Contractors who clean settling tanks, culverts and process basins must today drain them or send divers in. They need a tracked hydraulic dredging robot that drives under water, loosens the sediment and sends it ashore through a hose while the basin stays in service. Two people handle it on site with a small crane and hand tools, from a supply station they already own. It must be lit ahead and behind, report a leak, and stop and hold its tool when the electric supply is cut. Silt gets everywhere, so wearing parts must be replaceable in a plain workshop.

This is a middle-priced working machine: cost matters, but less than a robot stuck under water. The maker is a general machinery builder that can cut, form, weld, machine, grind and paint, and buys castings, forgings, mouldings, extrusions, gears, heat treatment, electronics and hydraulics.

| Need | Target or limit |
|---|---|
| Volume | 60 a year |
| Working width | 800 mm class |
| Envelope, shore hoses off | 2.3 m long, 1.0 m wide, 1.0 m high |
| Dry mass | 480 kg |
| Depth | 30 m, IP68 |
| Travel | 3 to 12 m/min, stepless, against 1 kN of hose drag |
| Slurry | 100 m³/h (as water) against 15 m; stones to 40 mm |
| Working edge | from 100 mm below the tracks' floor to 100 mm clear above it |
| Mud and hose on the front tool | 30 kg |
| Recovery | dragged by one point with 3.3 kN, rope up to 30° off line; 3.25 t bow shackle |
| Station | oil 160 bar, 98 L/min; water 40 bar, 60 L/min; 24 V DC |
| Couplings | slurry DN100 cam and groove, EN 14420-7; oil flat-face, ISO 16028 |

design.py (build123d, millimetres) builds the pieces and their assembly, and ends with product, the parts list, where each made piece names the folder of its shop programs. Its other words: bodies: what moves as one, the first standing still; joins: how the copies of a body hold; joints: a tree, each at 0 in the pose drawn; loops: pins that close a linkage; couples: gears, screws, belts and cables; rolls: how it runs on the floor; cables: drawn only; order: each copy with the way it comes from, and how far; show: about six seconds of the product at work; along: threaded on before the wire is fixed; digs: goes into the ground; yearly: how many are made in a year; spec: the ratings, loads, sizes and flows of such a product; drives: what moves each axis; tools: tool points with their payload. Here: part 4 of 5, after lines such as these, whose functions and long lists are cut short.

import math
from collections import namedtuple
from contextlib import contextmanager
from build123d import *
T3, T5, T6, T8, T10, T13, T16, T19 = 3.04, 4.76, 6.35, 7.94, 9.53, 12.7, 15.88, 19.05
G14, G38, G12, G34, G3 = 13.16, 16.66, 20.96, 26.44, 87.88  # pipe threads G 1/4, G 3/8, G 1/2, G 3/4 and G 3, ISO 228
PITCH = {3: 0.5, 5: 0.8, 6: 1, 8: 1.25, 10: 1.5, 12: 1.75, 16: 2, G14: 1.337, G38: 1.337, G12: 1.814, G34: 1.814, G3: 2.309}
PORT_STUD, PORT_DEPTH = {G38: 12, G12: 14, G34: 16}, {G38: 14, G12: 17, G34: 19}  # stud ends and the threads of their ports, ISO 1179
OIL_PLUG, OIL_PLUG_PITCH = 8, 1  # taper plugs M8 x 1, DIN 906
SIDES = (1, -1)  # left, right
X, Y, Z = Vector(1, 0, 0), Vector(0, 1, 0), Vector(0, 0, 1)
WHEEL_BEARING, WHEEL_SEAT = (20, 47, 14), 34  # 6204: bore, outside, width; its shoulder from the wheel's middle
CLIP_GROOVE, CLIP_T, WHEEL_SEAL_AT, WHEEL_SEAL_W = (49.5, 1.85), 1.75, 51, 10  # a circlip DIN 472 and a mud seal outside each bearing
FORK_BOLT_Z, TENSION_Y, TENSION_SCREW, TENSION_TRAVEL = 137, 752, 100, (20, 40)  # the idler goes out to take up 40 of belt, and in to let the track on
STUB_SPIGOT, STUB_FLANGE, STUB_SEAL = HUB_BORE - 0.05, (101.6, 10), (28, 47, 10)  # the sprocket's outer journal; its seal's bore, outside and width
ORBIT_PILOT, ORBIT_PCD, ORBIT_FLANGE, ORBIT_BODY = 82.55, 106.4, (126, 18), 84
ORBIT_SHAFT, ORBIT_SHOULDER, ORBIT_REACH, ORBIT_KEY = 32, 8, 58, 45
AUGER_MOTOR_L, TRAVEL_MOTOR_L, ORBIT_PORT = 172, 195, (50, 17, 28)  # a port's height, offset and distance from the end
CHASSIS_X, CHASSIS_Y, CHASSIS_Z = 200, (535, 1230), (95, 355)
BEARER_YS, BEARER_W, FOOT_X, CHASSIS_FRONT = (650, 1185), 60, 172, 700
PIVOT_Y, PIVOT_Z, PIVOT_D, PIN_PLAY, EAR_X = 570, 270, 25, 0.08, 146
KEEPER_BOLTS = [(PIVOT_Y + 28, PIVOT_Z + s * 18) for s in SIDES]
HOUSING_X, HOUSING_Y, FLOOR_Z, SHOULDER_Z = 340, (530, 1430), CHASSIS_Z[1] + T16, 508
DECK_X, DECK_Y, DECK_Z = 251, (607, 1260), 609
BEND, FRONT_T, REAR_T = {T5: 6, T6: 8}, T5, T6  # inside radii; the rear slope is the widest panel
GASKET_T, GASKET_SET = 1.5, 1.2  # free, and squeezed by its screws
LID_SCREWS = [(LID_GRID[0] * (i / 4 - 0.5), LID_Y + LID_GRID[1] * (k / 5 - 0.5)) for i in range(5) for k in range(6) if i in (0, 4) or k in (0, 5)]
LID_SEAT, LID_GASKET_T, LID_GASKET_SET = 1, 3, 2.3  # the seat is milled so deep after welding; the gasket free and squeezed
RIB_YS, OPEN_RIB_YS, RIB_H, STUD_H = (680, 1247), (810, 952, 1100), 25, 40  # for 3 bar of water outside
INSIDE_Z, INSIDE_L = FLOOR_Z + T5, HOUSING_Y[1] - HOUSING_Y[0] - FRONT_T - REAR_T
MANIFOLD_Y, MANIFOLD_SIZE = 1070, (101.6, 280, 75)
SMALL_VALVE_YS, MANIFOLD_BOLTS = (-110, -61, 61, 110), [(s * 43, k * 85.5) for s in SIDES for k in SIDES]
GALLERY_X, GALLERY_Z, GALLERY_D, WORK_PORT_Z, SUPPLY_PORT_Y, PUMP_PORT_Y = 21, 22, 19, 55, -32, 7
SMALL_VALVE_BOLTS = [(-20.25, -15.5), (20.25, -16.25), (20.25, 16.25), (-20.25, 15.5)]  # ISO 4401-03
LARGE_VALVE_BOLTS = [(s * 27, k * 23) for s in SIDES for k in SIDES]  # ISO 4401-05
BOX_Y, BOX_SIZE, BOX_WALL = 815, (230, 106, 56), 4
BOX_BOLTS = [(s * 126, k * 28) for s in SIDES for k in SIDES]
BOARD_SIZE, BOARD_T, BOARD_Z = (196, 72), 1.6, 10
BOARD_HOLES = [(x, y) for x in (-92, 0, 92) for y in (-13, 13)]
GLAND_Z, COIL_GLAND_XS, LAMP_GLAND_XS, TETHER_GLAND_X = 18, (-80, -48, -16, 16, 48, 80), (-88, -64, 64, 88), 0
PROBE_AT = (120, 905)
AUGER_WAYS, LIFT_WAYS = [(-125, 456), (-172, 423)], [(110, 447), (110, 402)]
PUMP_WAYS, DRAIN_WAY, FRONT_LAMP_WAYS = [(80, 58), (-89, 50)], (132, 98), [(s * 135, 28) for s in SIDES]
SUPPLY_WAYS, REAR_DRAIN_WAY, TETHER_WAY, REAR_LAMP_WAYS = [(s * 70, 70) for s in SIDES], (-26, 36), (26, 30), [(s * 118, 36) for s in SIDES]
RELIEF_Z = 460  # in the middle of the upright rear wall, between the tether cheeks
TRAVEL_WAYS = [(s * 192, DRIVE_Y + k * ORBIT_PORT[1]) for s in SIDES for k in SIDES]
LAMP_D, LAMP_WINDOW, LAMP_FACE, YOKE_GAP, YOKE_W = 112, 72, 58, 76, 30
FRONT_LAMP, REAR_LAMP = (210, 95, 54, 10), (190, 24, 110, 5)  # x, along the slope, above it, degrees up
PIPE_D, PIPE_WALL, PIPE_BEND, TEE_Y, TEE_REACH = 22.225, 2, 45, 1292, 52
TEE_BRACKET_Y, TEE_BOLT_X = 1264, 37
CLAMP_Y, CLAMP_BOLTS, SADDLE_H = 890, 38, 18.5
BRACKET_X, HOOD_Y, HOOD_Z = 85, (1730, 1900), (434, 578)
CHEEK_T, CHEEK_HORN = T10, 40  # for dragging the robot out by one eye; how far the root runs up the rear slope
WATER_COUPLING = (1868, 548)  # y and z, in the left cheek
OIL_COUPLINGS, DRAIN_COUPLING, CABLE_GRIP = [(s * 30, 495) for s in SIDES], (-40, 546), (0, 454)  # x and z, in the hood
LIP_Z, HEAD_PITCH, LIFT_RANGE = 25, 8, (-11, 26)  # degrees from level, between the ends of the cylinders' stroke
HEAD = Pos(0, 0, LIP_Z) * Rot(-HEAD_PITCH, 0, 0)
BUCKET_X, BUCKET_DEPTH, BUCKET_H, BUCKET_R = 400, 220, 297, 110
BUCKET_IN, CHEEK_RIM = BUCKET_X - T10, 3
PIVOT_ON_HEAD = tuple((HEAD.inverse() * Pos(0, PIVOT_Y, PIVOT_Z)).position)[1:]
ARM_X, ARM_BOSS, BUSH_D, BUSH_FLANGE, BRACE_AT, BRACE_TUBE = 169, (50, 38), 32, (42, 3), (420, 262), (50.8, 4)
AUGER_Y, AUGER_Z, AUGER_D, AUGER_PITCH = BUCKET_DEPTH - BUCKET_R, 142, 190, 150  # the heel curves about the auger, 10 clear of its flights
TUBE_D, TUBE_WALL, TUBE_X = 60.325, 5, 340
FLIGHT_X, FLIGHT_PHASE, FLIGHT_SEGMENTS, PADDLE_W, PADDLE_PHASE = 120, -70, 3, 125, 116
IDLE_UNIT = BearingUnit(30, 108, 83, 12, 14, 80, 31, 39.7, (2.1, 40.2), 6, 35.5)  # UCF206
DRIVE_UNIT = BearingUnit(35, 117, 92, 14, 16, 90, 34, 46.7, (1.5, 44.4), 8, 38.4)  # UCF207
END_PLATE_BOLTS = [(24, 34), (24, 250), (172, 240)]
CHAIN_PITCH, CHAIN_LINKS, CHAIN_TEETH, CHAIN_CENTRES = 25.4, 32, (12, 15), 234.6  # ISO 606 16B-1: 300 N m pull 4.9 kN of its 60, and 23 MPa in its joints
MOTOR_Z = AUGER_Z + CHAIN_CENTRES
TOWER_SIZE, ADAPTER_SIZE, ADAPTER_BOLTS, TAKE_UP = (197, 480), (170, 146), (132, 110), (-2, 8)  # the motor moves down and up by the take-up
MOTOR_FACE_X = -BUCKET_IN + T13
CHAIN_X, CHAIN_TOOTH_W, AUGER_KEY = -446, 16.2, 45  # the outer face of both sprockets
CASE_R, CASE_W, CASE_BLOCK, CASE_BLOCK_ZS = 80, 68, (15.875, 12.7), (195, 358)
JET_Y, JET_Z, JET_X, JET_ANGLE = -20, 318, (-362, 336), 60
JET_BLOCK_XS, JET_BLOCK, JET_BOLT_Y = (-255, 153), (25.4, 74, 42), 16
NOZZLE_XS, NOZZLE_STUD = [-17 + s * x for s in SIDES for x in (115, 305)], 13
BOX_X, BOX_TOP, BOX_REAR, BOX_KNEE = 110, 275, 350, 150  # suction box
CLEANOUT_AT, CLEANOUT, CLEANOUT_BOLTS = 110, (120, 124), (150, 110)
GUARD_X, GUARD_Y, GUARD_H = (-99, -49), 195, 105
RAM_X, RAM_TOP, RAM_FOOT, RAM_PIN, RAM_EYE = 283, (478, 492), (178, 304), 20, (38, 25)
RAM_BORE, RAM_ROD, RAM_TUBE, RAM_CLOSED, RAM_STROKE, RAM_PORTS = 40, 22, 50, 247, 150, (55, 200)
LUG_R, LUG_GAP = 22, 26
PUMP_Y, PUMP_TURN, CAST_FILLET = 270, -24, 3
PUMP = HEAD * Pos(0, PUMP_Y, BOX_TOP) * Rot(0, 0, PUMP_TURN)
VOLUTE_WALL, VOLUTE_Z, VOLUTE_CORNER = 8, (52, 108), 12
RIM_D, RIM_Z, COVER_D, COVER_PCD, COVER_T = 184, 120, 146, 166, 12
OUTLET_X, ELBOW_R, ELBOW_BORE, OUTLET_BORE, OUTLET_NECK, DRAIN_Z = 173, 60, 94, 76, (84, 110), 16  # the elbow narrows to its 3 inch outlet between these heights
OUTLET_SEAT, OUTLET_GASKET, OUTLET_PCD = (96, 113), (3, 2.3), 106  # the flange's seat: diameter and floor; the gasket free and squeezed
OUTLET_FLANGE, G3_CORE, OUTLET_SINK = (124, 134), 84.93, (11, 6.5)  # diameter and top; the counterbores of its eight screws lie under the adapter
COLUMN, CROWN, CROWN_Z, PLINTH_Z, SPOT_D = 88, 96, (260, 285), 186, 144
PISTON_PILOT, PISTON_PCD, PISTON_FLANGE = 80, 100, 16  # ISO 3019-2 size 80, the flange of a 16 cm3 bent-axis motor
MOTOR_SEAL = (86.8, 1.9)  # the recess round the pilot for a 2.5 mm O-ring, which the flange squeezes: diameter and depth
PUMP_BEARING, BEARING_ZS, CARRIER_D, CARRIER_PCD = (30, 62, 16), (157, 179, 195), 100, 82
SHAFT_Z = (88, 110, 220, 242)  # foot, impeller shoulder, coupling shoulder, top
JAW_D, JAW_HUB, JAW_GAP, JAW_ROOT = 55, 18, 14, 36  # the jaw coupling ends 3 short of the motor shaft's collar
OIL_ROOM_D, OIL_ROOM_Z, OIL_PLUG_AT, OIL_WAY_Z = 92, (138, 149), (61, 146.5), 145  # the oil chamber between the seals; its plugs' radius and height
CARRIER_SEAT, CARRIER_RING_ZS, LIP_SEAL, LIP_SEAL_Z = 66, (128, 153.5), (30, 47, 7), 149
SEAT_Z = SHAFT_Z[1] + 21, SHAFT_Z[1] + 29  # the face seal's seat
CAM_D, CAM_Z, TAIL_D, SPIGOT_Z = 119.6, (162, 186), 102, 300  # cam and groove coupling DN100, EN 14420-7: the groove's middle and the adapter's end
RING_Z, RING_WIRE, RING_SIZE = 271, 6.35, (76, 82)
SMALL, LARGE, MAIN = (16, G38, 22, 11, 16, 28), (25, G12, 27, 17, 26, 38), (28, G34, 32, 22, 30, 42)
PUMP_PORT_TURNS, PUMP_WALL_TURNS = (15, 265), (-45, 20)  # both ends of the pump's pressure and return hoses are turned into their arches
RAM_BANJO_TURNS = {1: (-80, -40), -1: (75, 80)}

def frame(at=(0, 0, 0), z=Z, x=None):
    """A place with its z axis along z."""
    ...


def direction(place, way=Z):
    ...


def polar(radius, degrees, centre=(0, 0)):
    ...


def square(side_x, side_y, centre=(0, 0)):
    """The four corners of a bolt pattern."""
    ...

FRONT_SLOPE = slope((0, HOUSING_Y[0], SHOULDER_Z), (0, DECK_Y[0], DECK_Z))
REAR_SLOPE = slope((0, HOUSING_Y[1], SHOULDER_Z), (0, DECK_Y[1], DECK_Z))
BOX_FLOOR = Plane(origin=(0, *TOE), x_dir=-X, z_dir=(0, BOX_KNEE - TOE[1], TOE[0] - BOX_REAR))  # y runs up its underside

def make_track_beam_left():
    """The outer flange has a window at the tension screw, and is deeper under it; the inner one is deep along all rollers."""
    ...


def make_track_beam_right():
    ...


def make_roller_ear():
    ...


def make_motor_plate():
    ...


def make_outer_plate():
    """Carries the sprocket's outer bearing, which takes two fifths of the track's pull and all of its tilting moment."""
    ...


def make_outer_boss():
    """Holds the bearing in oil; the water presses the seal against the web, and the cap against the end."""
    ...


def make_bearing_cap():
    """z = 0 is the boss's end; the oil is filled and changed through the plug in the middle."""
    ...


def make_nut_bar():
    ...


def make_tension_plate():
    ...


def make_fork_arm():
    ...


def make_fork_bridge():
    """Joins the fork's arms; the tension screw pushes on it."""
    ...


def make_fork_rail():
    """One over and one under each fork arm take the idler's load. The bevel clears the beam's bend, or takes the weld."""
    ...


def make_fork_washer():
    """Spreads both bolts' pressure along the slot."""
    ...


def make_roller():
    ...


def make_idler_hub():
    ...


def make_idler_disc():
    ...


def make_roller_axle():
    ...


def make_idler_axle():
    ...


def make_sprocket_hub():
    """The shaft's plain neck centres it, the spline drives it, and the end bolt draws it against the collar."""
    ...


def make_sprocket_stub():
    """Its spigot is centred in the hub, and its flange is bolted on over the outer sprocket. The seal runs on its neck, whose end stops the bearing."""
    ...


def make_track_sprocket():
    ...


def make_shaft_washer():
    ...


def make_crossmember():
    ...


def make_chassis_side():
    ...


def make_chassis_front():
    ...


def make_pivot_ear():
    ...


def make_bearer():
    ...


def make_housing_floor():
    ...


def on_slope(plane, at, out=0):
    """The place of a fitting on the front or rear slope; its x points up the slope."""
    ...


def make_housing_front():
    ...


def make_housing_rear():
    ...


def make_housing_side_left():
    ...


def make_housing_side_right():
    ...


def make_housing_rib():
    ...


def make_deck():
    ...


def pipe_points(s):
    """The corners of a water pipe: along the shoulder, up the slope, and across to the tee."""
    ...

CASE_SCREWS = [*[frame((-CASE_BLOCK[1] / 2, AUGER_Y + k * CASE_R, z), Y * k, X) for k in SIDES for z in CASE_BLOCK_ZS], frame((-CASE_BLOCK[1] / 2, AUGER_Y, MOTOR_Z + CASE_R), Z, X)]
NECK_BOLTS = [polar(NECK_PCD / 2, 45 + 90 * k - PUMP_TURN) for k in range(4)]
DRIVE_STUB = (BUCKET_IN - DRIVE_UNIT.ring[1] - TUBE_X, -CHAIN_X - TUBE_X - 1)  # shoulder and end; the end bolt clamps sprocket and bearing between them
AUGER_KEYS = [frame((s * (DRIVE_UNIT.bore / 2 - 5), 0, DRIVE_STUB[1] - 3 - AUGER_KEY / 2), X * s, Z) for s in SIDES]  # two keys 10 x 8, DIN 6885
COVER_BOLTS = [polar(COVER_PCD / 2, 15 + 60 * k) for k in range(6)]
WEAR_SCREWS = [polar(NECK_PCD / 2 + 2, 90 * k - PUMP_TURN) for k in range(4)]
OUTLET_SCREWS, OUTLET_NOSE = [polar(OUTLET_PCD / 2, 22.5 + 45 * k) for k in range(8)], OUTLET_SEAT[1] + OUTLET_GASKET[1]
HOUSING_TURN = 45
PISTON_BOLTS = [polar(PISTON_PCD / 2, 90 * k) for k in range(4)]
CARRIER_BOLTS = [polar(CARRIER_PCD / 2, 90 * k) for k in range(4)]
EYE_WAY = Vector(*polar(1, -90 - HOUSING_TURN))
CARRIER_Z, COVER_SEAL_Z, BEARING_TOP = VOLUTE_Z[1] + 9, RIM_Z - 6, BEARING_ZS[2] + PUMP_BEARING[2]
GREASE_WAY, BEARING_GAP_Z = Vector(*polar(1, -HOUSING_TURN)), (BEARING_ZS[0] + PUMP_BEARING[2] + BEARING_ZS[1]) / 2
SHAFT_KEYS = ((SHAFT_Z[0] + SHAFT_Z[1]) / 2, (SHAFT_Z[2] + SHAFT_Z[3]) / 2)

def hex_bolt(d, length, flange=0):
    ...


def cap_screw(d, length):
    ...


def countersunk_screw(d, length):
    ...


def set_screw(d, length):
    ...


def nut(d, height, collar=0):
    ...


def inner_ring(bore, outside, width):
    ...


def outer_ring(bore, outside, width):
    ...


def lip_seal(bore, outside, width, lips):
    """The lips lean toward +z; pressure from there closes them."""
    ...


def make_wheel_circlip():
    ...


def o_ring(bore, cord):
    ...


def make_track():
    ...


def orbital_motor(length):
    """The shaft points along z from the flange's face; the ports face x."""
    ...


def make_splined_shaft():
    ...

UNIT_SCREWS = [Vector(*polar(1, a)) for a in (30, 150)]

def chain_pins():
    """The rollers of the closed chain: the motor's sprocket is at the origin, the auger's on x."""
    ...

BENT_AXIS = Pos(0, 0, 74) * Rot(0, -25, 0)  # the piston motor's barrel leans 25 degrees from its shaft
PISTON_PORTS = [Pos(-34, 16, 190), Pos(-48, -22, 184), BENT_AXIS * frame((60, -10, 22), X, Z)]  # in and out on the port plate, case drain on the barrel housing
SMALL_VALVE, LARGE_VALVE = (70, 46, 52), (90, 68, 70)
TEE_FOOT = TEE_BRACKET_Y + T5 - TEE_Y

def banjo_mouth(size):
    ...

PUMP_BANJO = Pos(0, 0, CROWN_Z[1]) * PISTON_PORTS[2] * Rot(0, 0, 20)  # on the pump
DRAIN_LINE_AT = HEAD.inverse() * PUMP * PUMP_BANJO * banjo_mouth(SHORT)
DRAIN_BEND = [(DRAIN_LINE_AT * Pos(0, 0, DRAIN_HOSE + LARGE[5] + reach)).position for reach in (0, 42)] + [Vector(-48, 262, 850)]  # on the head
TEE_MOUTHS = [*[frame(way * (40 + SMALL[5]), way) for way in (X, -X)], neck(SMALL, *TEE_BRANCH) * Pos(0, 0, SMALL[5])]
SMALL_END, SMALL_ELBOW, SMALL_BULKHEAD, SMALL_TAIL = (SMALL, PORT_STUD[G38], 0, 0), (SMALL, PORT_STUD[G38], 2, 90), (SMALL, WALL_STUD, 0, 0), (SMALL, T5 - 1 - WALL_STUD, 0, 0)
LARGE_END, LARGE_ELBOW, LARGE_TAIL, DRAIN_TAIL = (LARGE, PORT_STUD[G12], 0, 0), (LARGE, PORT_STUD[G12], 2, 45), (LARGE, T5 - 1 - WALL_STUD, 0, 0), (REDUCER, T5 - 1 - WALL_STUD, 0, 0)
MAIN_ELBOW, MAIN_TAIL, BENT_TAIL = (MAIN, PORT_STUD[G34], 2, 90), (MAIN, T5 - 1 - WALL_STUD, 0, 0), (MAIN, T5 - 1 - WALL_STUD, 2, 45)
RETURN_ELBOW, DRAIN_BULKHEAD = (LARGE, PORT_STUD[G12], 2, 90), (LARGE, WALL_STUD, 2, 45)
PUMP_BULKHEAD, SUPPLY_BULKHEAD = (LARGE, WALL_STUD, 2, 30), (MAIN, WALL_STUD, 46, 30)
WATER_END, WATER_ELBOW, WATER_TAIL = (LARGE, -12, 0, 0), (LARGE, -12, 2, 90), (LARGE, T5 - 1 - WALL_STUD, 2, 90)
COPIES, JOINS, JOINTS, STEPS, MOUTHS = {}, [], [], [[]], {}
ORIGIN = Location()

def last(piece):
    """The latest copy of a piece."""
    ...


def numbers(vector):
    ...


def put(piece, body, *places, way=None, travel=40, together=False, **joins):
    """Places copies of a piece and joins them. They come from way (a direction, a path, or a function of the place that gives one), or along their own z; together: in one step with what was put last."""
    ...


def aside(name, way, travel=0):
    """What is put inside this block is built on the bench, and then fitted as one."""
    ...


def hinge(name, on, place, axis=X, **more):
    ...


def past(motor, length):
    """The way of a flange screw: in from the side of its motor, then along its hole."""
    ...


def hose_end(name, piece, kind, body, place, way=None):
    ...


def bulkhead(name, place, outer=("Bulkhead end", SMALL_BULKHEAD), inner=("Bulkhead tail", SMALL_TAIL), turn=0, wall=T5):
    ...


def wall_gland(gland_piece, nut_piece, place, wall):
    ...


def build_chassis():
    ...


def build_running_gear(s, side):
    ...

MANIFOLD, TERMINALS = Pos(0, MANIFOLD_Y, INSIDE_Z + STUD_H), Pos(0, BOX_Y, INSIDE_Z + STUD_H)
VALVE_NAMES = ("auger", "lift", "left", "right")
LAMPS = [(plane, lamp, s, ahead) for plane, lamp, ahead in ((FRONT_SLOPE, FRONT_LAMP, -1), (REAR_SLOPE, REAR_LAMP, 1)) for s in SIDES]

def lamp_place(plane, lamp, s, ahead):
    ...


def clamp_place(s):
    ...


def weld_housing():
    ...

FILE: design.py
def fit_out_housing():
    for plane, places, wall in ((FRONT_SLOPE, FRONT_LAMP_WAYS, FRONT_T), (REAR_SLOPE, REAR_LAMP_WAYS, REAR_T)):
        for at in places:
            wall_gland("Cable gland", "Gland nut", on_slope(plane, at), wall)
    wall_gland("Tether socket", "Tether nut", on_slope(REAR_SLOPE, TETHER_WAY), REAR_T)
    wall_gland("Relief valve", "Relief nut", frame((0, HOUSING_Y[1], RELIEF_Z), Y), REAR_T)
    bulkhead("rear drain", on_slope(REAR_SLOPE, REAR_DRAIN_WAY), wall=REAR_T)
    for name, places in (("auger", AUGER_WAYS), ("lift", LIFT_WAYS)):
        for k, (x, z) in zip(SIDES[::-1], places[::-1]):
            pad = T5 if (x, z) == LIFT_WAYS[0] else 0
            bulkhead(f"{name} wall {k}", frame((x, HOUSING_Y[0] - pad, z), -Y), wall=FRONT_T + pad)
    for (x, y), (side, k) in zip(TRAVEL_WAYS, [(side, k) for side in ("left", "right") for k in SIDES]):
        bulkhead(f"{side} floor {k}", frame((x, y, FLOOR_Z), -Z))
    for k, at, turn in zip(SIDES, PUMP_WAYS, PUMP_WALL_TURNS):
        bulkhead(f"pump wall {k}", on_slope(FRONT_SLOPE, at) * Rot(0, 0, turn), ("Pump bulkhead", PUMP_BULKHEAD), ("Large tail", LARGE_TAIL))
    for s, at in zip(SIDES, SUPPLY_WAYS):
        bulkhead(f"supply {s}", on_slope(REAR_SLOPE, at) * Rot(0, 0, 180), ("Supply bulkhead", SUPPLY_BULKHEAD), ("Bent tail", BENT_TAIL), 180 - s * 20, REAR_T)
    bulkhead("front drain", on_slope(FRONT_SLOPE, DRAIN_WAY), ("Drain bulkhead", DRAIN_BULKHEAD), ("Drain tail", DRAIN_TAIL))
    put("Leak probe", "frame", Pos(*PROBE_AT, INSIDE_Z + STUD_H) * Rot(0, 0, 180), travel=260)
    width, length, height = MANIFOLD_SIZE
    with aside("manifold and fittings", [Z * 40, Y * -40, Z * 220]):
        put("Manifold", "frame", MANIFOLD)
        put("Port plug", "frame", *[MANIFOLD * frame((s * GALLERY_X, k * length / 2, GALLERY_Z), Y * k) for k in SIDES for s in SIDES])
        for s in SIDES:
            hose_end(f"supply port {s}", "Supply elbow", MAIN_ELBOW, "frame", MANIFOLD * frame((s * width / 2, SUPPLY_PORT_Y, GALLERY_Z), X * s, Y))
            for name, y in zip(VALVE_NAMES, SMALL_VALVE_YS):
                hose_end(f"{name} port {s}", "Port end", SMALL_END, "frame", MANIFOLD * frame((s * width / 2, y, WORK_PORT_Z), X * s, Y))
            hose_end(f"pump port {s}", "Large port end", LARGE_END, "frame", MANIFOLD * frame((s * width / 2, PUMP_PORT_Y, WORK_PORT_Z), X * s, Y))
    put("Manifold screw", "frame", *[MANIFOLD * Pos(*p, height) for p in MANIFOLD_BOLTS], travel=100)
    for name, y in zip(VALVE_NAMES, SMALL_VALVE_YS):
        put("Lift valve" if name == "lift" else "Reversing valve", "frame", MANIFOLD * Pos(0, y, height), travel=160)
    put("Pump valve", "frame", MANIFOLD * Pos(0, 0, height), travel=160)
    put("Valve screw", "frame", *[MANIFOLD * Pos(x, y + at, height + SMALL_VALVE[2]) for at in SMALL_VALVE_YS for x, y in SMALL_VALVE_BOLTS], travel=70)
    put("Pump valve screw", "frame", *[MANIFOLD * Pos(*p, height + LARGE_VALVE[2]) for p in LARGE_VALVE_BOLTS], travel=90)
    with aside("terminal box and board", [Z * 45, Y * 22, Z * 220]):
        put("Terminal box", "frame", TERMINALS)
        put("Driver board", "frame", TERMINALS * Pos(0, 0, BOARD_Z), travel=60)
        put("Board screw", "frame", *[TERMINALS * Pos(*p, BOARD_Z + BOARD_T) for p in BOARD_HOLES], travel=60)
        for piece, s, xs in (("Cable gland", 1, COIL_GLAND_XS), ("Cable gland", -1, LAMP_GLAND_XS), ("Tether gland", -1, [TETHER_GLAND_X])):
            put(piece, "frame", *[TERMINALS * frame((x, s * BOX_SIZE[1] / 2, GLAND_Z), Y * s) for x in xs])
        put("Terminal lid", "frame", TERMINALS * Pos(0, 0, BOX_SIZE[2]))
        put("Terminal lid screw", "frame", *[TERMINALS * Pos(*p, BOX_SIZE[2] + 6) for p in square(BOX_SIZE[0] - 16, BOX_SIZE[1] - 16)])
    put("Box screw", "frame", *[TERMINALS * Pos(*p, 4) for p in BOX_BOLTS], travel=80)


def finish_housing():
    seat = DECK_Z - LID_SEAT
    put("Lid gasket", "frame", Pos(0, 0, seat))
    put("Lid", "frame", Pos(0, 0, seat + LID_GASKET_SET))
    put("Lid screw", "frame", *[Pos(*p, seat + LID_GASKET_SET + T10) for p in LID_SCREWS])
    for n, lamp in enumerate(LAMPS, 1):
        place = lamp_place(*lamp)
        with aside(f"lamp {n}", direction(place), 60):
            for piece in ("Lamp body", "Lamp LEDs", "Lamp mask", "Lamp gasket", "Lamp glass", "Lamp bezel"):
                put(piece, "frame", place)
        put("Lamp screw", "frame", *[frame(place.position + X * k * (YOKE_GAP / 2 + T5), X * k) for k in SIDES], travel=14)
    tee = Pos(0, TEE_Y, pipe_points(1)[-1].Z)
    with aside("water pipes", Z, 120):
        for s, pipe in zip(SIDES, ("Water pipe left", "Water pipe right")):
            put(pipe, "frame", ORIGIN, way=X * s)
            start, corner = pipe_points(s)[:2]
            put("Pipe nipple", "frame", frame(start, start - corner), weld=pipe)
            if s > 0:
                put("Water tee", "frame", tee, way=-X, crimp=pipe)  # its nuts close a cutting ring on each pipe, and can be undone
        JOINS.append([last("Water tee"), last("Water pipe right"), "crimp"])
    put("Tee screw", "frame", *[tee * frame((s * TEE_BOLT_X, TEE_FOOT - T5, 0), -Y) for s in SIDES], travel=20)
    for s, pipe in zip(SIDES, ("Water pipe left", "Water pipe right")):
        put("Pipe saddle", "frame", clamp_place(s), clamp=pipe)
        put("Saddle screw", "frame", *[clamp_place(s) * Pos(0, k * CLAMP_BOLTS / 2, SADDLE_H) for k in SIDES])
        start, corner = pipe_points(s)[:2]
        hose_end(f"water pipe {s}", "Water hose end", WATER_END, "frame", frame(start, start - corner) * Pos(0, 0, 14))
    hose_end("water tee", "Water hose end", WATER_END, "frame", tee * frame((0, 24, 0), Y))
    for name, piece, tail, (x, z) in [*zip(("1", "-1"), ("Oil coupling", "Return coupling"), [("Supply tail", MAIN_TAIL)] * 2, OIL_COUPLINGS), ("drain", "Drain coupling", ("Bulkhead tail", SMALL_TAIL), DRAIN_COUPLING)]:
        put(piece, "frame", frame((x, HOOD_Y[1], z), Y))
        hose_end("coupling " + name, *tail, "frame", frame((x, HOOD_Y[1] - T5, z), -Y), [-Y * 180])
    put("Water coupling", "frame", frame((BRACKET_X + CHEEK_T, *WATER_COUPLING), X))
    hose_end("coupling water", "Water tail", WATER_TAIL, "frame", frame((BRACKET_X, *WATER_COUPLING), -X, -Y), [-X * 20, -Y * 180])


UP, BACK = direction(HEAD), direction(HEAD, Y)
AUGER = HEAD * frame((0, AUGER_Y, AUGER_Z), X, Z)
AUGER_MOTOR = HEAD * frame((MOTOR_FACE_X, AUGER_Y, MOTOR_Z), -X, Z)
CHAIN = HEAD * frame((CHAIN_X + CHAIN_TOOTH_W / 2, AUGER_Y, MOTOR_Z), -X, -Z)
CLEANOUT_SEAT = HEAD * Location(BOX_FLOOR) * Pos(0, CLEANOUT_AT, 0)
JET = HEAD * Pos(0, JET_Y, JET_Z)
JET_BAR = JET * Rot(90 + JET_ANGLE, 0, 0)


def on_head(x, y=0, z=0):
    return HEAD * Pos(x, y, z)


def weld_bucket():
    put("Bucket shell", "head", HEAD)
    for s, cheek in zip(SIDES, ("Left cheek", "Right cheek")):
        put(cheek, "head", on_head(s * (BUCKET_X - T10 / 2)), way=X * s, weld="Bucket shell")
    put("Suction side", "head", *[on_head(s * (BOX_X - T5 / 2)) for s in SIDES], way=BACK, travel=100, weld="Bucket shell")
    sides = ["Suction side-1", "Suction side-2"]
    put("Suction floor", "head", HEAD, way=BACK, travel=200, weld=[*sides, "Bucket shell"])
    put("Cleanout frame", "head", CLEANOUT_SEAT, weld="Suction floor")
    put("Suction top", "head", on_head(0, PUMP_Y, BOX_TOP), weld=[*sides, "Suction floor", "Bucket shell"])
    for s in SIDES:
        put("Head arm", "head", on_head(s * ARM_X), way=BACK, travel=60, weld="Bucket shell")
        put("Arm boss", "head", HEAD * frame((s * ARM_X, *PIVOT_ON_HEAD), X * s), weld="Head arm")
    put("Arm brace", "head", on_head(0, *BRACE_AT), travel=120, weld=["Head arm-1", "Head arm-2"])
    put("Hose guard", "head", on_head(0, GUARD_Y, BOX_TOP), weld="Suction top")
    put("Bucket lug", "head", *[on_head(s * RAM_X + k * (LUG_GAP + T10) / 2) for s in SIDES for k in SIDES], weld="Bucket shell")
    put("Jet lug", "head", *[on_head(x - (JET_BLOCK[0] + T8) / 2) for x in JET_BLOCK_XS], weld="Bucket shell")
    sag = CASE_R - T3 - math.sqrt((CASE_R - T3) ** 2 - (CASE_BLOCK[0] / 2) ** 2)  # the top block meets the curved band with its corners
    put("Case block", "head", *[on_head(-BUCKET_X) * at * Pos(0, 0, -T3 - CASE_BLOCK[0] / 2 - sag * direction(at).Z) * Rot(90, 0, 0) for at in CASE_SCREWS], way=-X, weld="Right cheek")
    for s in SIDES:
        put("Pivot bush", "head", *[HEAD * frame((s * ARM_X + k * ARM_BOSS[1] / 2, *PIVOT_ON_HEAD), X * k) for k in SIDES], travel=20, press=f"Arm boss-{1 if s > 0 else 2}")


def build_pump():
    housing, top = PUMP * Rot(0, 0, HOUSING_TURN), CROWN_Z[1]
    lower_hub, hub_screw = PUMP * Pos(0, 0, SHAFT_Z[2]), frame((-22.5, 0, JAW_HUB / 2), -X)
    upper_hub = lower_hub * Pos(0, 0, 2 * JAW_HUB + JAW_GAP) * Rot(180, 0, 0)
    with aside("pump cartridge", UP, 80):
        put("Bearing housing", "head", housing)
        put("Cover O-ring", "head", PUMP * Pos(0, 0, COVER_SEAL_Z), way=-UP, travel=15)
        with aside("pump shaft and bearings", -UP, 160):
            put("Pump shaft", "impeller", PUMP)
            for piece, z, way in (("Radial bearing", BEARING_ZS[0], -UP), ("Bearing spacer", BEARING_GAP_Z, UP), *[("Thrust bearing", z, UP) for z in BEARING_ZS[1:]]):
                if piece == "Bearing spacer":
                    put(piece, "head", PUMP * Pos(0, 0, z), travel=90)
                    continue
                put(piece + " inner", "impeller", PUMP * Pos(0, 0, z), way=way, travel=90, press="Pump shaft")
                put(piece + " outer", "head", PUMP * Pos(0, 0, z), together=True)
            put("Shaft nut", "impeller", PUMP * Pos(0, 0, BEARING_TOP))
            put("Pump key", "impeller", PUMP * frame((8.5, 0, SHAFT_KEYS[1]), X, Z), travel=10)
            put("Coupling hub", "impeller", lower_hub)
            put("Coupling spider", "impeller", lower_hub * Pos(0, 0, JAW_HUB + 1), together=True)
            put("Coupling screw", "impeller", lower_hub * hub_screw)
        with aside("seal carrier and seat", -UP, 80):
            put("Seal carrier", "head", housing)
            put("Carrier O-ring", "head", PUMP * Pos(0, 0, CARRIER_RING_ZS[0]))
            put("Nose O-ring", "head", PUMP * Pos(0, 0, CARRIER_RING_ZS[1]), travel=15)
            put("Pump lip seal", "head", PUMP * frame((0, 0, LIP_SEAL_Z + LIP_SEAL[2]), -Z), way=UP, press="Seal carrier")
            put("Face seal seat", "head", PUMP * Pos(0, 0, SEAT_Z[0]), way=-UP, press="Seal carrier")  # it grips by its rubber cup, and the head by its bellows
        put("Carrier screw", "head", *[housing * frame((*p, VOLUTE_Z[1]), -Z) for p in CARRIER_BOLTS])
        put("Face seal head", "impeller", PUMP * Pos(0, 0, SHAFT_Z[1]), way=-UP, travel=55, press="Pump shaft")
        put("Pump key", "impeller", PUMP * frame((8.5, 0, SHAFT_KEYS[0]), X, Z), travel=6)
        put("Impeller", "impeller", PUMP, way=-UP)
        put("Impeller washer", "impeller", PUMP * frame((0, 0, SHAFT_Z[0] - 1), -Z))
        put("Shaft bolt", "impeller", PUMP * frame((0, 0, SHAFT_Z[0] - 1 - T6), -Z))
        put("Oil plug", "head", *[housing * frame((s * OIL_PLUG_AT[0], 0, OIL_PLUG_AT[1]), X * s) for s in SIDES])
        put("Grease nipple", "head", housing * frame(GREASE_WAY * CROWN / 2 + Z * BEARING_GAP_Z, GREASE_WAY))
    put("Cover bolt", "head", *[PUMP * Pos(*p, RIM_Z + COVER_T) for p in COVER_BOLTS], travel=22)
    motor = PUMP * Pos(0, 0, top)
    with aside("pump motor and seal", UP, 50):
        put("Pump motor", "head", motor)
        put("Pump motor shaft", "impeller", motor, together=True)
        put("Motor O-ring", "head", motor * Pos(0, 0, -MOTOR_SEAL[1] / 2), way=-UP, travel=45)
        put("Coupling hub", "impeller", upper_hub)
        put("Coupling screw", "impeller", upper_hub * hub_screw)
    put("Pump motor screw", "head", *[housing * Pos(*p, top + PISTON_FLANGE) for p in PISTON_BOLTS], way=past(motor, 31))
    put("Port plug", "head", motor * BENT_AXIS * frame((0, -50, 80), -Y))
    hose_end("pump motor 1", "Pump elbow", LARGE_ELBOW, "head", motor * PISTON_PORTS[0] * Rot(0, 0, PUMP_PORT_TURNS[0]))
    hose_end("pump motor -1", "Return elbow", RETURN_ELBOW, "head", motor * PISTON_PORTS[1] * Rot(0, 0, PUMP_PORT_TURNS[1]))
    put("Pump banjo", "head", PUMP * PUMP_BANJO)
    put("Drain hose", "head", HEAD * DRAIN_LINE_AT, together=True, crimp="Pump banjo")
    put("Drain bend", "head", HEAD, together=True, crimp="Drain hose")
    MOUTHS["pump drain"] = ("head", HEAD * frame(DRAIN_BEND[2], DRAIN_BEND[2] - DRAIN_BEND[1]) * Pos(0, 0, LARGE[5] - 1))
    eye = housing * frame(EYE_WAY * CROWN / 2 + Z * (RING_Z - 3), EYE_WAY, Z.cross(EYE_WAY))
    put("Ring eye", "head", eye)
    put("Lifting ring", "lifting ring", eye_centre := PUMP * Pos(0, -CROWN / 2 - 14, RING_Z - 3), together=True)
    hinge("lifting ring", "head", eye_centre, direction(PUMP, -X), range=[0, 60], slack=True)
    discharge = PUMP * Pos(OUTLET_X, 0, 0)
    put("Outlet gasket", "head", discharge * Pos(0, 0, OUTLET_SEAT[1]))
    put("Outlet flange", "head", discharge)
    put("Adapter screw", "head", *[discharge * Pos(*p, OUTLET_FLANGE[1] - OUTLET_SINK[1]) for p in OUTLET_SCREWS])
    with aside("adapter and coupler", UP, 30):
        levers = [discharge * Rot(0, 0, a) for a in (-52, 128)]
        put("Coupler", "head", levers[0])
        put("Cam lever", "head", *levers, together=True)
        put("Coupler gasket", "head", discharge * Pos(0, 0, CAM_Z[1] - 1), together=True)
        put("Discharge adapter", "head", discharge, way=-UP, travel=70)  # the cams draw it 1 into the gasket, whose friction keeps the coupler from turning
        STEPS[-1][-1]["aside"] = {f"Cam lever-{n}": numbers(direction(lever, X) * 6) for n, lever in enumerate(levers, 1)}
    hinge("impeller", "head", PUMP, -UP)


def build_auger_drive():
    unit = HEAD * frame((-BUCKET_IN, AUGER_Y, AUGER_Z), X, Z)
    put("Drive bearing housing", "head", unit)
    put("Drive bearing ring", "auger", unit, together=True)
    units = [("Drive set screw", DRIVE_UNIT, unit)]
    put("Bearing bolt", "head", *[unit * Pos(*p, DRIVE_UNIT.flange) for p in square(DRIVE_UNIT.bolts, DRIVE_UNIT.bolts)])
    pins = chain_pins()
    small, large = [CHAIN * Pos(x, 0, 0) * Rot(0, 0, math.degrees(math.atan2(pins[k][1], pins[k][0] - x))) for x, k in ((0, 0), (CHAIN_CENTRES, 12))]
    face = CHAIN_TOOTH_W / 2
    stub = large * Pos(0, 0, face - 1 - DRIVE_STUB[1])
    with aside("auger weldment", X, 860):
        put("Auger tube", "auger", AUGER)
        for k in range(FLIGHT_SEGMENTS):
            for s, flight in zip(SIDES, ("Left flight", "Right flight")):
                put(flight, "auger", AUGER * Pos(0, 0, s * (FLIGHT_X + k * AUGER_PITCH / 2)) * Rot(0, 0, FLIGHT_PHASE + 180 * k), way=X * s, travel=260, weld=["Auger tube", *([f"{flight}-{k}"] if k else [])])
        for a in (PADDLE_PHASE, PADDLE_PHASE + 180):
            put("Paddle", "auger", AUGER * Rot(0, 0, a), way=direction(AUGER * Rot(0, 0, a), X), weld="Auger tube")
        put("Idle stub", "auger", AUGER * Pos(0, 0, TUBE_X), weld="Auger tube")
        put("Drive stub", "auger", stub, weld="Auger tube")
    with aside("end plate and bearing", X, 60):
        unit = HEAD * frame((BUCKET_X, AUGER_Y, AUGER_Z), -X, -Z)
        units.append(("Bearing set screw", IDLE_UNIT, unit))
        put("End plate", "head", on_head(BUCKET_X + T6 / 2))
        put("Auger bearing housing", "head", unit)
        put("Auger bearing ring", "auger", unit, together=True)
        put("Through washer", "head", *[unit * frame((*p, -T6), -Z) for p in square(IDLE_UNIT.bolts, IDLE_UNIT.bolts)])
        put("Through bolt", "head", *[unit * frame((*p, -T6 - 2), -Z) for p in square(IDLE_UNIT.bolts, IDLE_UNIT.bolts)])
        put("Bearing nut", "head", *[unit * Pos(*p, IDLE_UNIT.flange) for p in square(IDLE_UNIT.bolts, IDLE_UNIT.bolts)])
    put("End plate screw", "head", *[HEAD * frame((BUCKET_X + T6, *p), X) for p in END_PLATE_BOLTS])
    for piece, size, unit in units:
        put(piece, "auger", *[unit * frame(way * (size.bore / 2 + size.screw) + Z * size.screw_z, way) for way in UNIT_SCREWS], way=lambda screw: [direction(screw) * 45, -BACK * 200])
    put("End cap", "auger", AUGER * Pos(0, 0, BUCKET_X))
    put("End cap bolt", "auger", AUGER * Pos(0, 0, BUCKET_X + 16))
    put("Motor adapter", "head", on_head(MOTOR_FACE_X - T13 / 2, AUGER_Y, MOTOR_Z), travel=190)
    put("Adapter bolt", "head", *[HEAD * frame((MOTOR_FACE_X, *p), X) for p in square(*ADAPTER_BOLTS, (AUGER_Y, MOTOR_Z))], way=[X * 27, -BACK * 200])
    put("Auger motor", "head", AUGER_MOTOR, way=[X * (ORBIT_REACH + 2), UP * 180])
    put("Auger motor shaft", "auger motor", small * Pos(0, 0, face + CHAIN_X - MOTOR_FACE_X), together=True)
    put("Motor bolt", "head", *[AUGER_MOTOR * frame((*polar(ORBIT_PCD / 2, 90 * k), -ORBIT_FLANGE[1]), -Z) for k in range(4)], way=lambda bolt: [X * 32, -BACK * 150 if bolt.position.Y < AUGER_MOTOR.position.Y + 20 else UP * 150])
    for k in SIDES:
        hose_end(f"auger motor {k}", "Port elbow", SMALL_ELBOW, "head", AUGER_MOTOR * frame((ORBIT_PORT[0], k * ORBIT_PORT[1], ORBIT_PORT[2] - AUGER_MOTOR_L), X, -Z))
    put("Auger key", "auger", *[stub * at for at in AUGER_KEYS], way=lambda key: [direction(key) * 6, -X * 55])
    for piece, body, place in (("Motor sprocket", "auger motor", small), ("Auger sprocket", "auger", large)):
        put(piece, body, place, travel=60)
        put("Shaft washer", body, place * Pos(0, 0, face))
        put("Sprocket end bolt", body, place * Pos(0, 0, face + T5))
    put("Chain", "head", CHAIN, way="wound")
    with aside("chain case", -X, 60):
        put("Case band", "head", on_head(-BUCKET_X))
        put("Case face", "head", on_head(-BUCKET_X - CASE_W), way=-X, weld="Case band")
    put("Case screw", "head", *[on_head(-BUCKET_X) * at for at in CASE_SCREWS])
    hinge("auger", "head", AUGER)
    hinge("auger motor", "head", AUGER_MOTOR)

def build_jet_bar():
    with aside("jet bar and blocks", UP, 60):
        put("Jet bar", "head", JET_BAR)
        for x in JET_BLOCK_XS:
            put("Jet block", "head", JET * Pos(x, 0, 0), way=X, travel=620)
            put("Jet collar", "head", JET * frame((x + JET_BLOCK[0] / 2, 0, 0), X), travel=620, weld="Jet bar")
        put("Nozzle stub", "head", *[JET_BAR * Pos(x, 0, PIPE_D / 2) for x in NOZZLE_XS], weld="Jet bar")
        put("Pipe nipple", "head", *[JET * frame(X * x, X * x) for x in JET_X], weld="Jet bar")
        put("Nozzle", "head", *[JET_BAR * Pos(x, 0, PIPE_D / 2 + 22) * Rot(0, 0, 90) for x in NOZZLE_XS])
    put("Jet bolt", "head", *[HEAD * frame((x + JET_BLOCK[0] / 2, JET_BOLT_Y, JET_Z), X) for x in JET_BLOCK_XS])
    put("Jet lock screw", "head", *[JET * Pos(x, 0, PIPE_D / 2 + 12) for x in JET_BLOCK_XS])
    for s, x in zip(SIDES, JET_X[::-1]):
        hose_end(f"jet bar {s}", "Water hose elbow", WATER_ELBOW, "head", JET * frame(X * (x + s * 14), X * s, Z))


RAM_LINE = on_head(0, *RAM_FOOT).position - Vector(0, *RAM_TOP)
RAM_OUT = RAM_LINE.length - RAM_CLOSED  # how far the rods stand out


def pin_cylinder(body, centre, s, way):
    pin, span = frame(centre - X * s * (LUG_GAP / 2 + T10), X * s), LUG_GAP + 2 * T10 + 0.2
    put("Cylinder pin", body, pin, way=way, travel=80)
    put("Pin washer", body, pin * Pos(0, 0, span))
    put("Pin nut", body, pin * Pos(0, 0, span + 2.5))


def fit_cylinder(s, side):
    barrel = frame((s * RAM_X, *RAM_TOP), RAM_LINE.cross(X), RAM_LINE)
    put("Cylinder barrel", f"{side} barrel", barrel, travel=60)
    put("Cylinder rod", f"{side} rod", barrel * Pos(RAM_OUT, 0, 0), together=True)
    pin_cylinder("head", barrel.position + RAM_LINE, s, X * -s)
    for k, x, turn in zip(SIDES, RAM_PORTS, RAM_BANJO_TURNS[s]):
        put("Cylinder banjo", f"{side} barrel", barrel * Pos(x, 0, 34) * Rot(0, 0, turn))
        MOUTHS[f"{side} cylinder {k}"] = (f"{side} barrel", barrel * Pos(x, 0, 34) * Rot(0, 0, turn) * banjo_mouth(SMALL))
    hinge(f"{side} barrel", "frame", barrel)
    JOINTS.append({"name": f"{side} rod", "type": "slide", "on": f"{side} barrel", "moves": f"{side} rod", "at": numbers(barrel.position + RAM_LINE), "axis": numbers(RAM_LINE.normalized()), "range": [-RAM_OUT, RAM_STROKE - RAM_OUT]})


def build_head():
    weld_bucket()
    fit_cylinder(1, "left")
    fit_cylinder(-1, "right")
    with aside("pump", UP, 60):
        put("Pump casing", "head", PUMP)
        put("Port plug", "head", PUMP * frame((OUTLET_X, 0, DRAIN_Z), -Z))
        put("Wear plate", "head", PUMP * Pos(0, 0, VOLUTE_Z[0]), travel=80)
        put("Wear plate screw", "head", *[PUMP * Pos(*p, VOLUTE_Z[0] + T6) for p in WEAR_SCREWS], travel=80)
        build_pump()
    put("Pump bolt", "head", *[PUMP * frame((*p, -T6), -Z) for p in NECK_BOLTS], way=lambda bolt: [-UP * 25, (PUMP * Pos(0, 0, -T6)).position - bolt.position, -UP * 220])
    cover = CLEANOUT_SEAT * Pos(0, 0, T10)
    put("Cleanout gasket", "head", cover, travel=20)
    put("Cleanout cover", "head", cover * Pos(0, 0, GASKET_SET), travel=20)
    put("Cleanout screw", "head", *[cover * Pos(*p, GASKET_SET + T6) for p in square(*CLEANOUT_BOLTS)], travel=18)
    build_auger_drive()
    build_jet_bar()


TEE_BODIES = {1: "upper tee", -1: "lower tee"}
TEES = {1: on_head(-53, 124, 427) * Rot(-72, 12, 0), -1: on_head(-55, 118, 350) * Rot(-11, 12, 11)}


def mount_head():
    for s in SIDES:
        pin = frame((s * (EAR_X - T8), PIVOT_Y, PIVOT_Z), X * s)
        put("Pivot pin", "frame", pin, way=X * -s, travel=70)
        put("Grease nipple", "frame", pin * frame((0, 0, -12), -Z))
        put("Keeper", "frame", Pos(s * (EAR_X - T8 - T5 / 2), 0, 0), way=Y, travel=10)
        put("Keeper screw", "frame", *[frame((s * (EAR_X - T8 - T5), *p), X * -s) for p in KEEPER_BOLTS], travel=15)
        pin_cylinder("frame", Vector(s * RAM_X, *RAM_TOP), s, [X * -s * 80, Y * -45, Z * 300])
    for k in (-1, 1):
        put("Hose tee", TEE_BODIES[k], TEES[k], way=-BACK)
        hinge(TEE_BODIES[k], "head", TEES[k], direction(TEES[k], X), slack=True)
        MOUTHS[f"tee {k}"] = (TEE_BODIES[k], TEES[k] * TEE_MOUTHS[2])


JOINTS.append({"name": "lift", "type": "hinge", "on": "frame", "moves": "head", "at": [0, PIVOT_Y, PIVOT_Z], "axis": [-1, 0, 0], "range": [a - HEAD_PITCH for a in LIFT_RANGE]})
build_chassis()
build_running_gear(1, "left")
build_running_gear(-1, "right")
with aside("housing", Z, 100):
    weld_housing()
    fit_out_housing()
put("Housing bolt", "frame", *[frame((s * FOOT_X, y, CHASSIS_Z[1] - T13), -Z) for s in SIDES for y in BEARER_YS], travel=270)
finish_housing()
with aside("head", -Y, 200):
    build_head()
mount_head()


def copies(piece, shape):
    return [place * shape for _, place in COPIES[piece]]


# ---------------------------------------------------------------- hoses and cables

def line(d, first, *between, end):
    """A hose or cable from one mouth to another. Between them: points on the frame, ("head", x, y, z) in the head's frame, a gland's place, or a tee's number."""
    stops = []
    for stop in between:
        if isinstance(stop, Location):
            stops += [("frame", (stop * Pos(0, 0, z)).position, direction(stop)) for z in (-10, 23)]
        elif isinstance(stop, int):
            stops += [(TEE_BODIES[stop], (TEES[stop] * at).position, direction(TEES[stop], X)) for at in TEE_MOUTHS[1::-1]]
        else:
            stops.append(("head", on_head(*stop[1:]).position, None) if stop[0] == "head" else ("frame", Vector(stop), None))
    (body, start), (end_body, finish) = (MOUTHS[m] if isinstance(m, str) else ("frame", m) for m in (first, end))
    stops = [(body, start.position, direction(start)), *stops, (end_body, finish.position, -direction(finish))]
    ways = [way or ((stops[k + 1][1] - p).normalized() + (p - stops[k - 1][1]).normalized()).normalized() for k, (_, p, way) in enumerate(stops)]
    return {"d": d, "finish": "black rubber", "through": [[on, numbers(p), numbers(way)] for (on, p, _), way in zip(stops, ways)]}


def terminal(x, s):
    """Where a cable enters its terminal on the board."""
    return TERMINALS * frame((x, s * BOARD_SIZE[1] / 2, GLAND_Z), Y * s)


def box_gland(x, s):
    return TERMINALS * frame((x, s * BOX_SIZE[1] / 2, GLAND_Z), Y * s)


H = "head"
THIN, THICK, SUPPLY = SMALL[0], LARGE[0], MAIN[0]  # SAE 100R17, 210 bar: DN10, DN16 and DN19, which bend to R 65, 100 and 120; the hidden runs keep to that
# The hoses that run to the head are of its tight-bend grade, R 50 for DN10 and R 75 for DN16.
HOSES = [
    *[line(THICK, f"water pipe {s}", (s * 333, 320, 598), (s * 380, 105, 612), (H, s * 412 - 13, -32, 495), end=f"jet bar {s}") for s in SIDES],
    line(THICK, "pump motor 1", (H, 89, 289, 873), (H, 157, 313, 854), (H, 180, 348, 794), (137, 485, 675), end="pump wall 1"),
    line(THICK, "pump drain", (H, -80, 420, 823), (H, -38, 467, 798), (H, 103, 452, 768), end="front drain"),
    line(THICK, "pump motor -1", (H, -185, 133, 812), (H, -272, 189, 818), (H, -251, 304, 792), (-155, 470, 703), end="pump wall -1"),
    line(THIN, "auger motor 1", (H, -78, 71, 502), (H, -2, 114, 499), (H, -51, 202, 500), (H, -111, 288, 494), end="auger wall 1"),
    line(THIN, "auger motor -1", (H, -90, 80, 476), (H, -8, 143, 469), (H, -84, 236, 466), (H, -140, 305, 455), end="auger wall -1"),
    line(THIN, "right cylinder 1", (H, -157, 291, 528), (H, -154, 214, 540), (H, -174, 154, 473), 1, (H, 92, 125, 473), (H, 97, 210, 532), (H, 141, 293, 522), end="left cylinder 1"),
    line(THIN, "right cylinder -1", (H, -195, 215, 423), (H, -174, 175, 439), (H, -171, 129, 426), (H, -156, 106, 392), -1, (H, 131, 123, 322), (H, 185, 132, 340), end="left cylinder -1"),
    line(THIN, "tee 1", (H, 82, 227, 508), (H, 98, 270, 523), end="lift wall 1"),
    line(THIN, "tee -1", (H, 71, 161, 458), (H, 104, 236, 510), (H, 119, 325, 470), end="lift wall -1"),
    line(THIN, "auger port -1", (-190, 897, 459), (-182, 722, 428), end="auger wall -1 inside"),
    line(THIN, "auger port 1", (182, 893, 480), (106, 771, 494), (-39, 700, 468), end="auger wall 1 inside"),
    line(THIN, "lift port -1", (-187, 944, 516), (-61, 790, 578), (64, 721, 552), end="lift wall 1 inside"),
    line(THIN, "lift port 1", (213, 915, 451), (184, 740, 418), (144, 680, 426), end="lift wall -1 inside"),
    line(THICK, "pump port 1", (239, 999, 484), (240, 867, 460), (101, 719, 451), end="pump wall 1 inside"),
    line(THICK, "pump port -1", (-225, 1006, 475), (-214, 849, 485), (-105, 694, 474), end="pump wall -1 inside"),
    line(THIN, "front drain inside", (117, 690, 525), (-89, 908, 518), (-176, 1029, 509), (-196, 1120, 492), (-81, 1252, 425), end="rear drain inside"),
    *[line(SUPPLY, f"supply port {s}", (s * 106, 1174, 441), end=f"supply {s} inside") for s in SIDES],
    line(THIN, "left port 1", (213, 1182, 526), (224, 1275, 518), end="left floor -1 inside"),
    line(THIN, "right port -1", (-186, 1192, 511), (-218, 1243, 524), (-216, 1298, 498), end="right floor -1 inside"),
    line(THIN, "left port -1", (-186, 1216, 548), (3, 1319, 553), (154, 1339, 504), end="left floor 1 inside"),
    line(THIN, "right port 1", (173, 1267, 536), (-93, 1295, 544), (-143, 1313, 525), end="right floor 1 inside"),
    *[line(THIN, f"{side} motor {k}", end=f"{side} floor {k}") for side in ("left", "right") for k in SIDES],
    *[line(SUPPLY, f"supply {s}", (s * 67, 1568, 656), (s * 37, 1753, 509), end=f"coupling {s}") for s in SIDES],
    line(THICK, "water tee", (13, 1615, 587), end="coupling water"),
    line(THIN, "rear drain", (-26, 1490, 613), (-29, 1722, 564), end="coupling drain"),
]
VALVE_LEADS = [(64, MANIFOLD_Y + y, SMALL_VALVE[2]) for y in SMALL_VALVE_YS]
VALVE_LEADS.insert(2, (74, MANIFOLD_Y, LARGE_VALVE[2]))
LEADS = [
    *[line(6, terminal(x, 1), box_gland(x, 1), (x, 920, 464), (x + 10, 912, 560), (115, y - 36, 586), end=frame((tip, y, MANIFOLD.position.Z + MANIFOLD_SIZE[2] + high + 16), X)) for x, (tip, y, high) in zip(COIL_GLAND_XS, VALVE_LEADS)],
    line(5, terminal(COIL_GLAND_XS[5], 1), box_gland(COIL_GLAND_XS[5], 1), (74, 917, 466), (104, 909, 482), end=Pos(*PROBE_AT, INSIDE_Z + STUD_H + 26)),
    *[line(6, terminal(s * LAMP_GLAND_XS[2], -1), box_gland(s * LAMP_GLAND_XS[2], -1), (s * 122, 647, 464), on_slope(FRONT_SLOPE, at), (s * 120, 500, 575), (s * 118, 512, 608), end=lamp_place(FRONT_SLOPE, FRONT_LAMP, s, -1) * frame((60, 0, 32), X)) for s, at in zip(SIDES, FRONT_LAMP_WAYS)],
    *[line(6, terminal(s * LAMP_GLAND_XS[3], -1), box_gland(s * LAMP_GLAND_XS[3], -1), (s * 140, 690, 437), (s * 242, 800, 440), (s * 265, 950, 440), (s * 250, 1206, 442), (s * 132, 1350, 473), on_slope(REAR_SLOPE, at), (s * 106, 1470, 600), end=lamp_place(REAR_SLOPE, REAR_LAMP, s, 1) * frame((60, 0, 32), X)) for s, at in zip(SIDES, REAR_LAMP_WAYS)],
    line(12, terminal(TETHER_GLAND_X, -1), box_gland(TETHER_GLAND_X, -1), (30, 687, 466), (132, 722, 495), (224, 812, 532), (238, 1084, 535), (273, 1246, 482), (198, 1370, 436), (60, 1353, 450), end=on_slope(REAR_SLOPE, TETHER_WAY) * frame((0, 0, -16), -Z)),
]


# ---------------------------------------------------------------- the product

GREEN, YELLOW, BLUE, BLACK = "#8fd400 paint", "#f2cc0c paint", "#1673d6 paint", "black paint"
STEEL, S355, C45, WEAR_STEEL = "mild steel S235", "structural steel S355", "steel C45", "wear steel 450 HB"
STAINLESS, SHAFT_STEEL = "stainless steel 304", "stainless steel 420"


def made(folder, material=STEEL, finish=GREEN, **more):
    return {"folder": folder, "material": material, "finish": finish, **more}


def bought(name, material, finish, grams, *threads, **more):
    return {"bought": name, "material": material, "finish": finish, "grams": grams, **({"threads": list(threads)} if threads else {}), **more}


def standard(name, finish="stainless steel"):
    return {"bought": name, "finish": finish}


def thread(d, start, along, length, male=False, pitch=None):
    return {"male": male, "d": d, "pitch": pitch or PITCH[d], "from": numbers(Vector(start)), "to": numbers(Vector(start) + Vector(along) * length)}


def stud(d, length, pitch=None):
    return thread(d, (0, 0, 0), -Z, length, True, pitch)


def hose_fitting(name, kind, grams):
    (_, d, *_), length = kind[:2]
    return bought(name, "zinc steel", "bright zinc steel", grams, stud(d, length) if length > 0 else thread(d, (0, 0, 0), Z, -length))


def flange_bolt(d, length, finish="zinc steel"):
    return bought(f"serrated hexagon flange bolt DIN6921 M{d}x{length}, 10.9, zinc flake", "bolt steel 23MnB4", finish, round(14 + 0.6 * length), stud(d, length))


def locking_screw(kind, d, length, finish="stainless steel"):
    return bought(f"{kind} M{d}x{length}, A4-80, with locking patch DIN 267-28", "stainless steel", finish, round(0.006 * d * d * (length + 1.7 * d)), stud(d, length))


def insert_threads(unit):
    return [thread(unit.screw, way * unit.race / 2 + Z * unit.screw_z, -way, (unit.race - unit.bore) / 2) for way in UNIT_SCREWS]


def orbital_ports(length):
    return [thread(G38, (ORBIT_PORT[0], s * ORBIT_PORT[1], ORBIT_PORT[2] - length), -X, PORT_DEPTH[G38]) for s in SIDES]


WHEEL_BALLS = "ball bearing 6204 C3, 20 x 47 x 14"
THRUST_BALLS = "angular contact ball bearing 7206-B, 30 x 62 x 16, universally matched (UA), fitted back to back"
TRAVEL_MOTOR = "hydraulic orbital motor 315 cm3 with built-in cross-port relief at 160 bar, SAE A flange, 1 1/4 inch shaft with 14 splines"
AUGER_DRIVE = "hydraulic orbital motor 160 cm3 with built-in cross-port relief at 120 bar, SAE A flange, 32 mm keyed shaft"
PISTON_MOTOR = "hydraulic bent-axis piston motor 16 cm3, 160 bar, ISO 3019-2 flange with 80 mm pilot, 25 mm keyed shaft"
CYLINDER = "hydraulic cylinder 40/22 x 150, eye ends for 20 mm pins, 180 bar"
BEARING_UNIT = "flanged bearing unit UCF206, shaft 30, bolts 83 apart, triple-lip seals"
DRIVE_BEARING = "flanged bearing unit UCF207, shaft 35, bolts 92 apart, triple-lip seals"
LAMP = "underwater LED lamp 24 V 14 W, IP68"
COUPLER = "cam and groove coupler type C, DN100, with hose tail"
ENCLOSURE = "die-cast enclosure 230 x 106 x 62, IP68, with its lid seal"
DRAIN_LINE = "hose assembly DN16 with banjo end, G 1/2 bolt and tube bend"
LIFTING_EYE = "lifting eye M8 with pear-shaped ring, stainless"
FACE_SEAL = "mechanical face seal 30 mm, silicon carbide, with bellows"
JAW_COUPLING = "jaw coupling size 24, short hubs, bores 25 with keyways, 60 N m"

if __name__ == "__main__":
    assembly = Compound(children=[
        *copies("Crossmember", make_crossmember()),  # Crossmember
        *copies("Chassis side", make_chassis_side()),  # Chassis side
        *copies("Chassis front", make_chassis_front()),  # Chassis front
        *copies("Pivot ear", make_pivot_ear()),  # Pivot ear
        *copies("Bearer", make_bearer()),  # Bearer
        *copies("Track beam left", make_track_beam_left()),  # Track beam left
        *copies("Track beam right", make_track_beam_right()),  # Track beam right
        *copies("Motor plate", make_motor_plate()),  # Motor plate
        *copies("Outer plate", make_outer_plate()),  # Outer plate
        *copies("Outer boss", make_outer_boss()),  # Outer boss
        *copies("Nut bar", make_nut_bar()),  # Nut bar
        *copies("Tension plate", make_tension_plate()),  # Tension plate
        *copies("Roller ear", make_roller_ear()),  # Roller ear
        *copies("Fork arm", make_fork_arm()),  # Fork arm
        *copies("Fork bridge", make_fork_bridge()),  # Fork bridge
        *copies("Fork rail", make_fork_rail()),  # Fork rail
        *copies("Fork washer", make_fork_washer()),  # Fork washer
        *copies("Idler hub", make_idler_hub()),  # Idler hub
        *copies("Idler disc", make_idler_disc()),  # Idler disc
        *copies("Roller", make_roller()),  # Roller
        *copies("Roller axle", make_roller_axle()),  # Roller axle
        *copies("Idler axle", make_idler_axle()),  # Idler axle
        *copies("Sprocket hub", make_sprocket_hub()),  # Sprocket hub
        *copies("Sprocket stub", make_sprocket_stub()),  # Sprocket stub
        *copies("Track sprocket", make_track_sprocket()),  # Track sprocket
        *copies("Shaft washer", make_shaft_washer()),  # Shaft washer
        *copies("Wheel bearing inner", inner_ring(*WHEEL_BEARING)),  # Wheel bearing inner
        *copies("Wheel bearing outer", outer_ring(*WHEEL_BEARING)),  # Wheel bearing outer
        *copies("Wheel seal", lip_seal(*WHEEL_BEARING[:2], WHEEL_SEAL_W, 3)),  # Wheel seal
        *copies("Wheel circlip", make_wheel_circlip()),  # Wheel circlip
        *copies("Bearing cap", make_bearing_cap()),  # Bearing cap
        *copies("Cap O-ring", o_ring(43.45, 2)),  # Cap O-ring
        *copies("Cap screw", countersunk_screw(5, 12)),  # Cap screw
        *copies("Stub seal", lip_seal(*STUB_SEAL, 3)),  # Stub seal
        *copies("Oil plug", set_screw(OIL_PLUG, 8)),  # Oil plug
        *copies("Track", make_track()),  # Track
        *copies("Travel motor", orbital_motor(TRAVEL_MOTOR_L)),  # Travel motor
        *copies("Travel motor shaft", make_splined_shaft()),  # Travel motor shaft
        *copies("Tension screw", hex_bolt(16, TENSION_SCREW)),  # Tension screw
        *copies("Tension nut", nut(16, 14.8)),  # Tension nut
        *copies("Axle bolt", hex_bolt(10, 25, flange=21)),  # Axle bolt
        *copies("Fork bolt", hex_bolt(10, 25, flange=21)),  # Fork bolt
        *copies("Roller bolt", hex_bolt(10, 20, flange=21)),  # Roller bolt
        *copies("Outer plate bolt", hex_bolt(10, 30, flange=21)),  # Outer plate bolt
        *copies("Motor bolt", cap_screw(12, 30)),  # Motor bolt
        *copies("Sprocket bolt", cap_screw(10, 25)),  # Sprocket bolt
        *copies("Stub bolt", cap_screw(10, 35)),  # Stub bolt
        *copies("Shaft bolt", hex_bolt(8, 20)),  # Shaft bolt
        *copies("Housing floor", make_housing_floor()),  # Housing floor
        *copies("Housing side left", make_housing_side_left()),  # Housing side left
        *copies("Housing side right", make_housing_side_right()),  # Housing side right
        *copies("Housing front", make_housing_front()),  # Housing front
        *copies("Housing rear", make_housing_rear()),  # Housing rear
        *copies("Deck", make_deck()),  # Deck
        *copies("Housing rib", make_housing_rib()),  # Housing rib
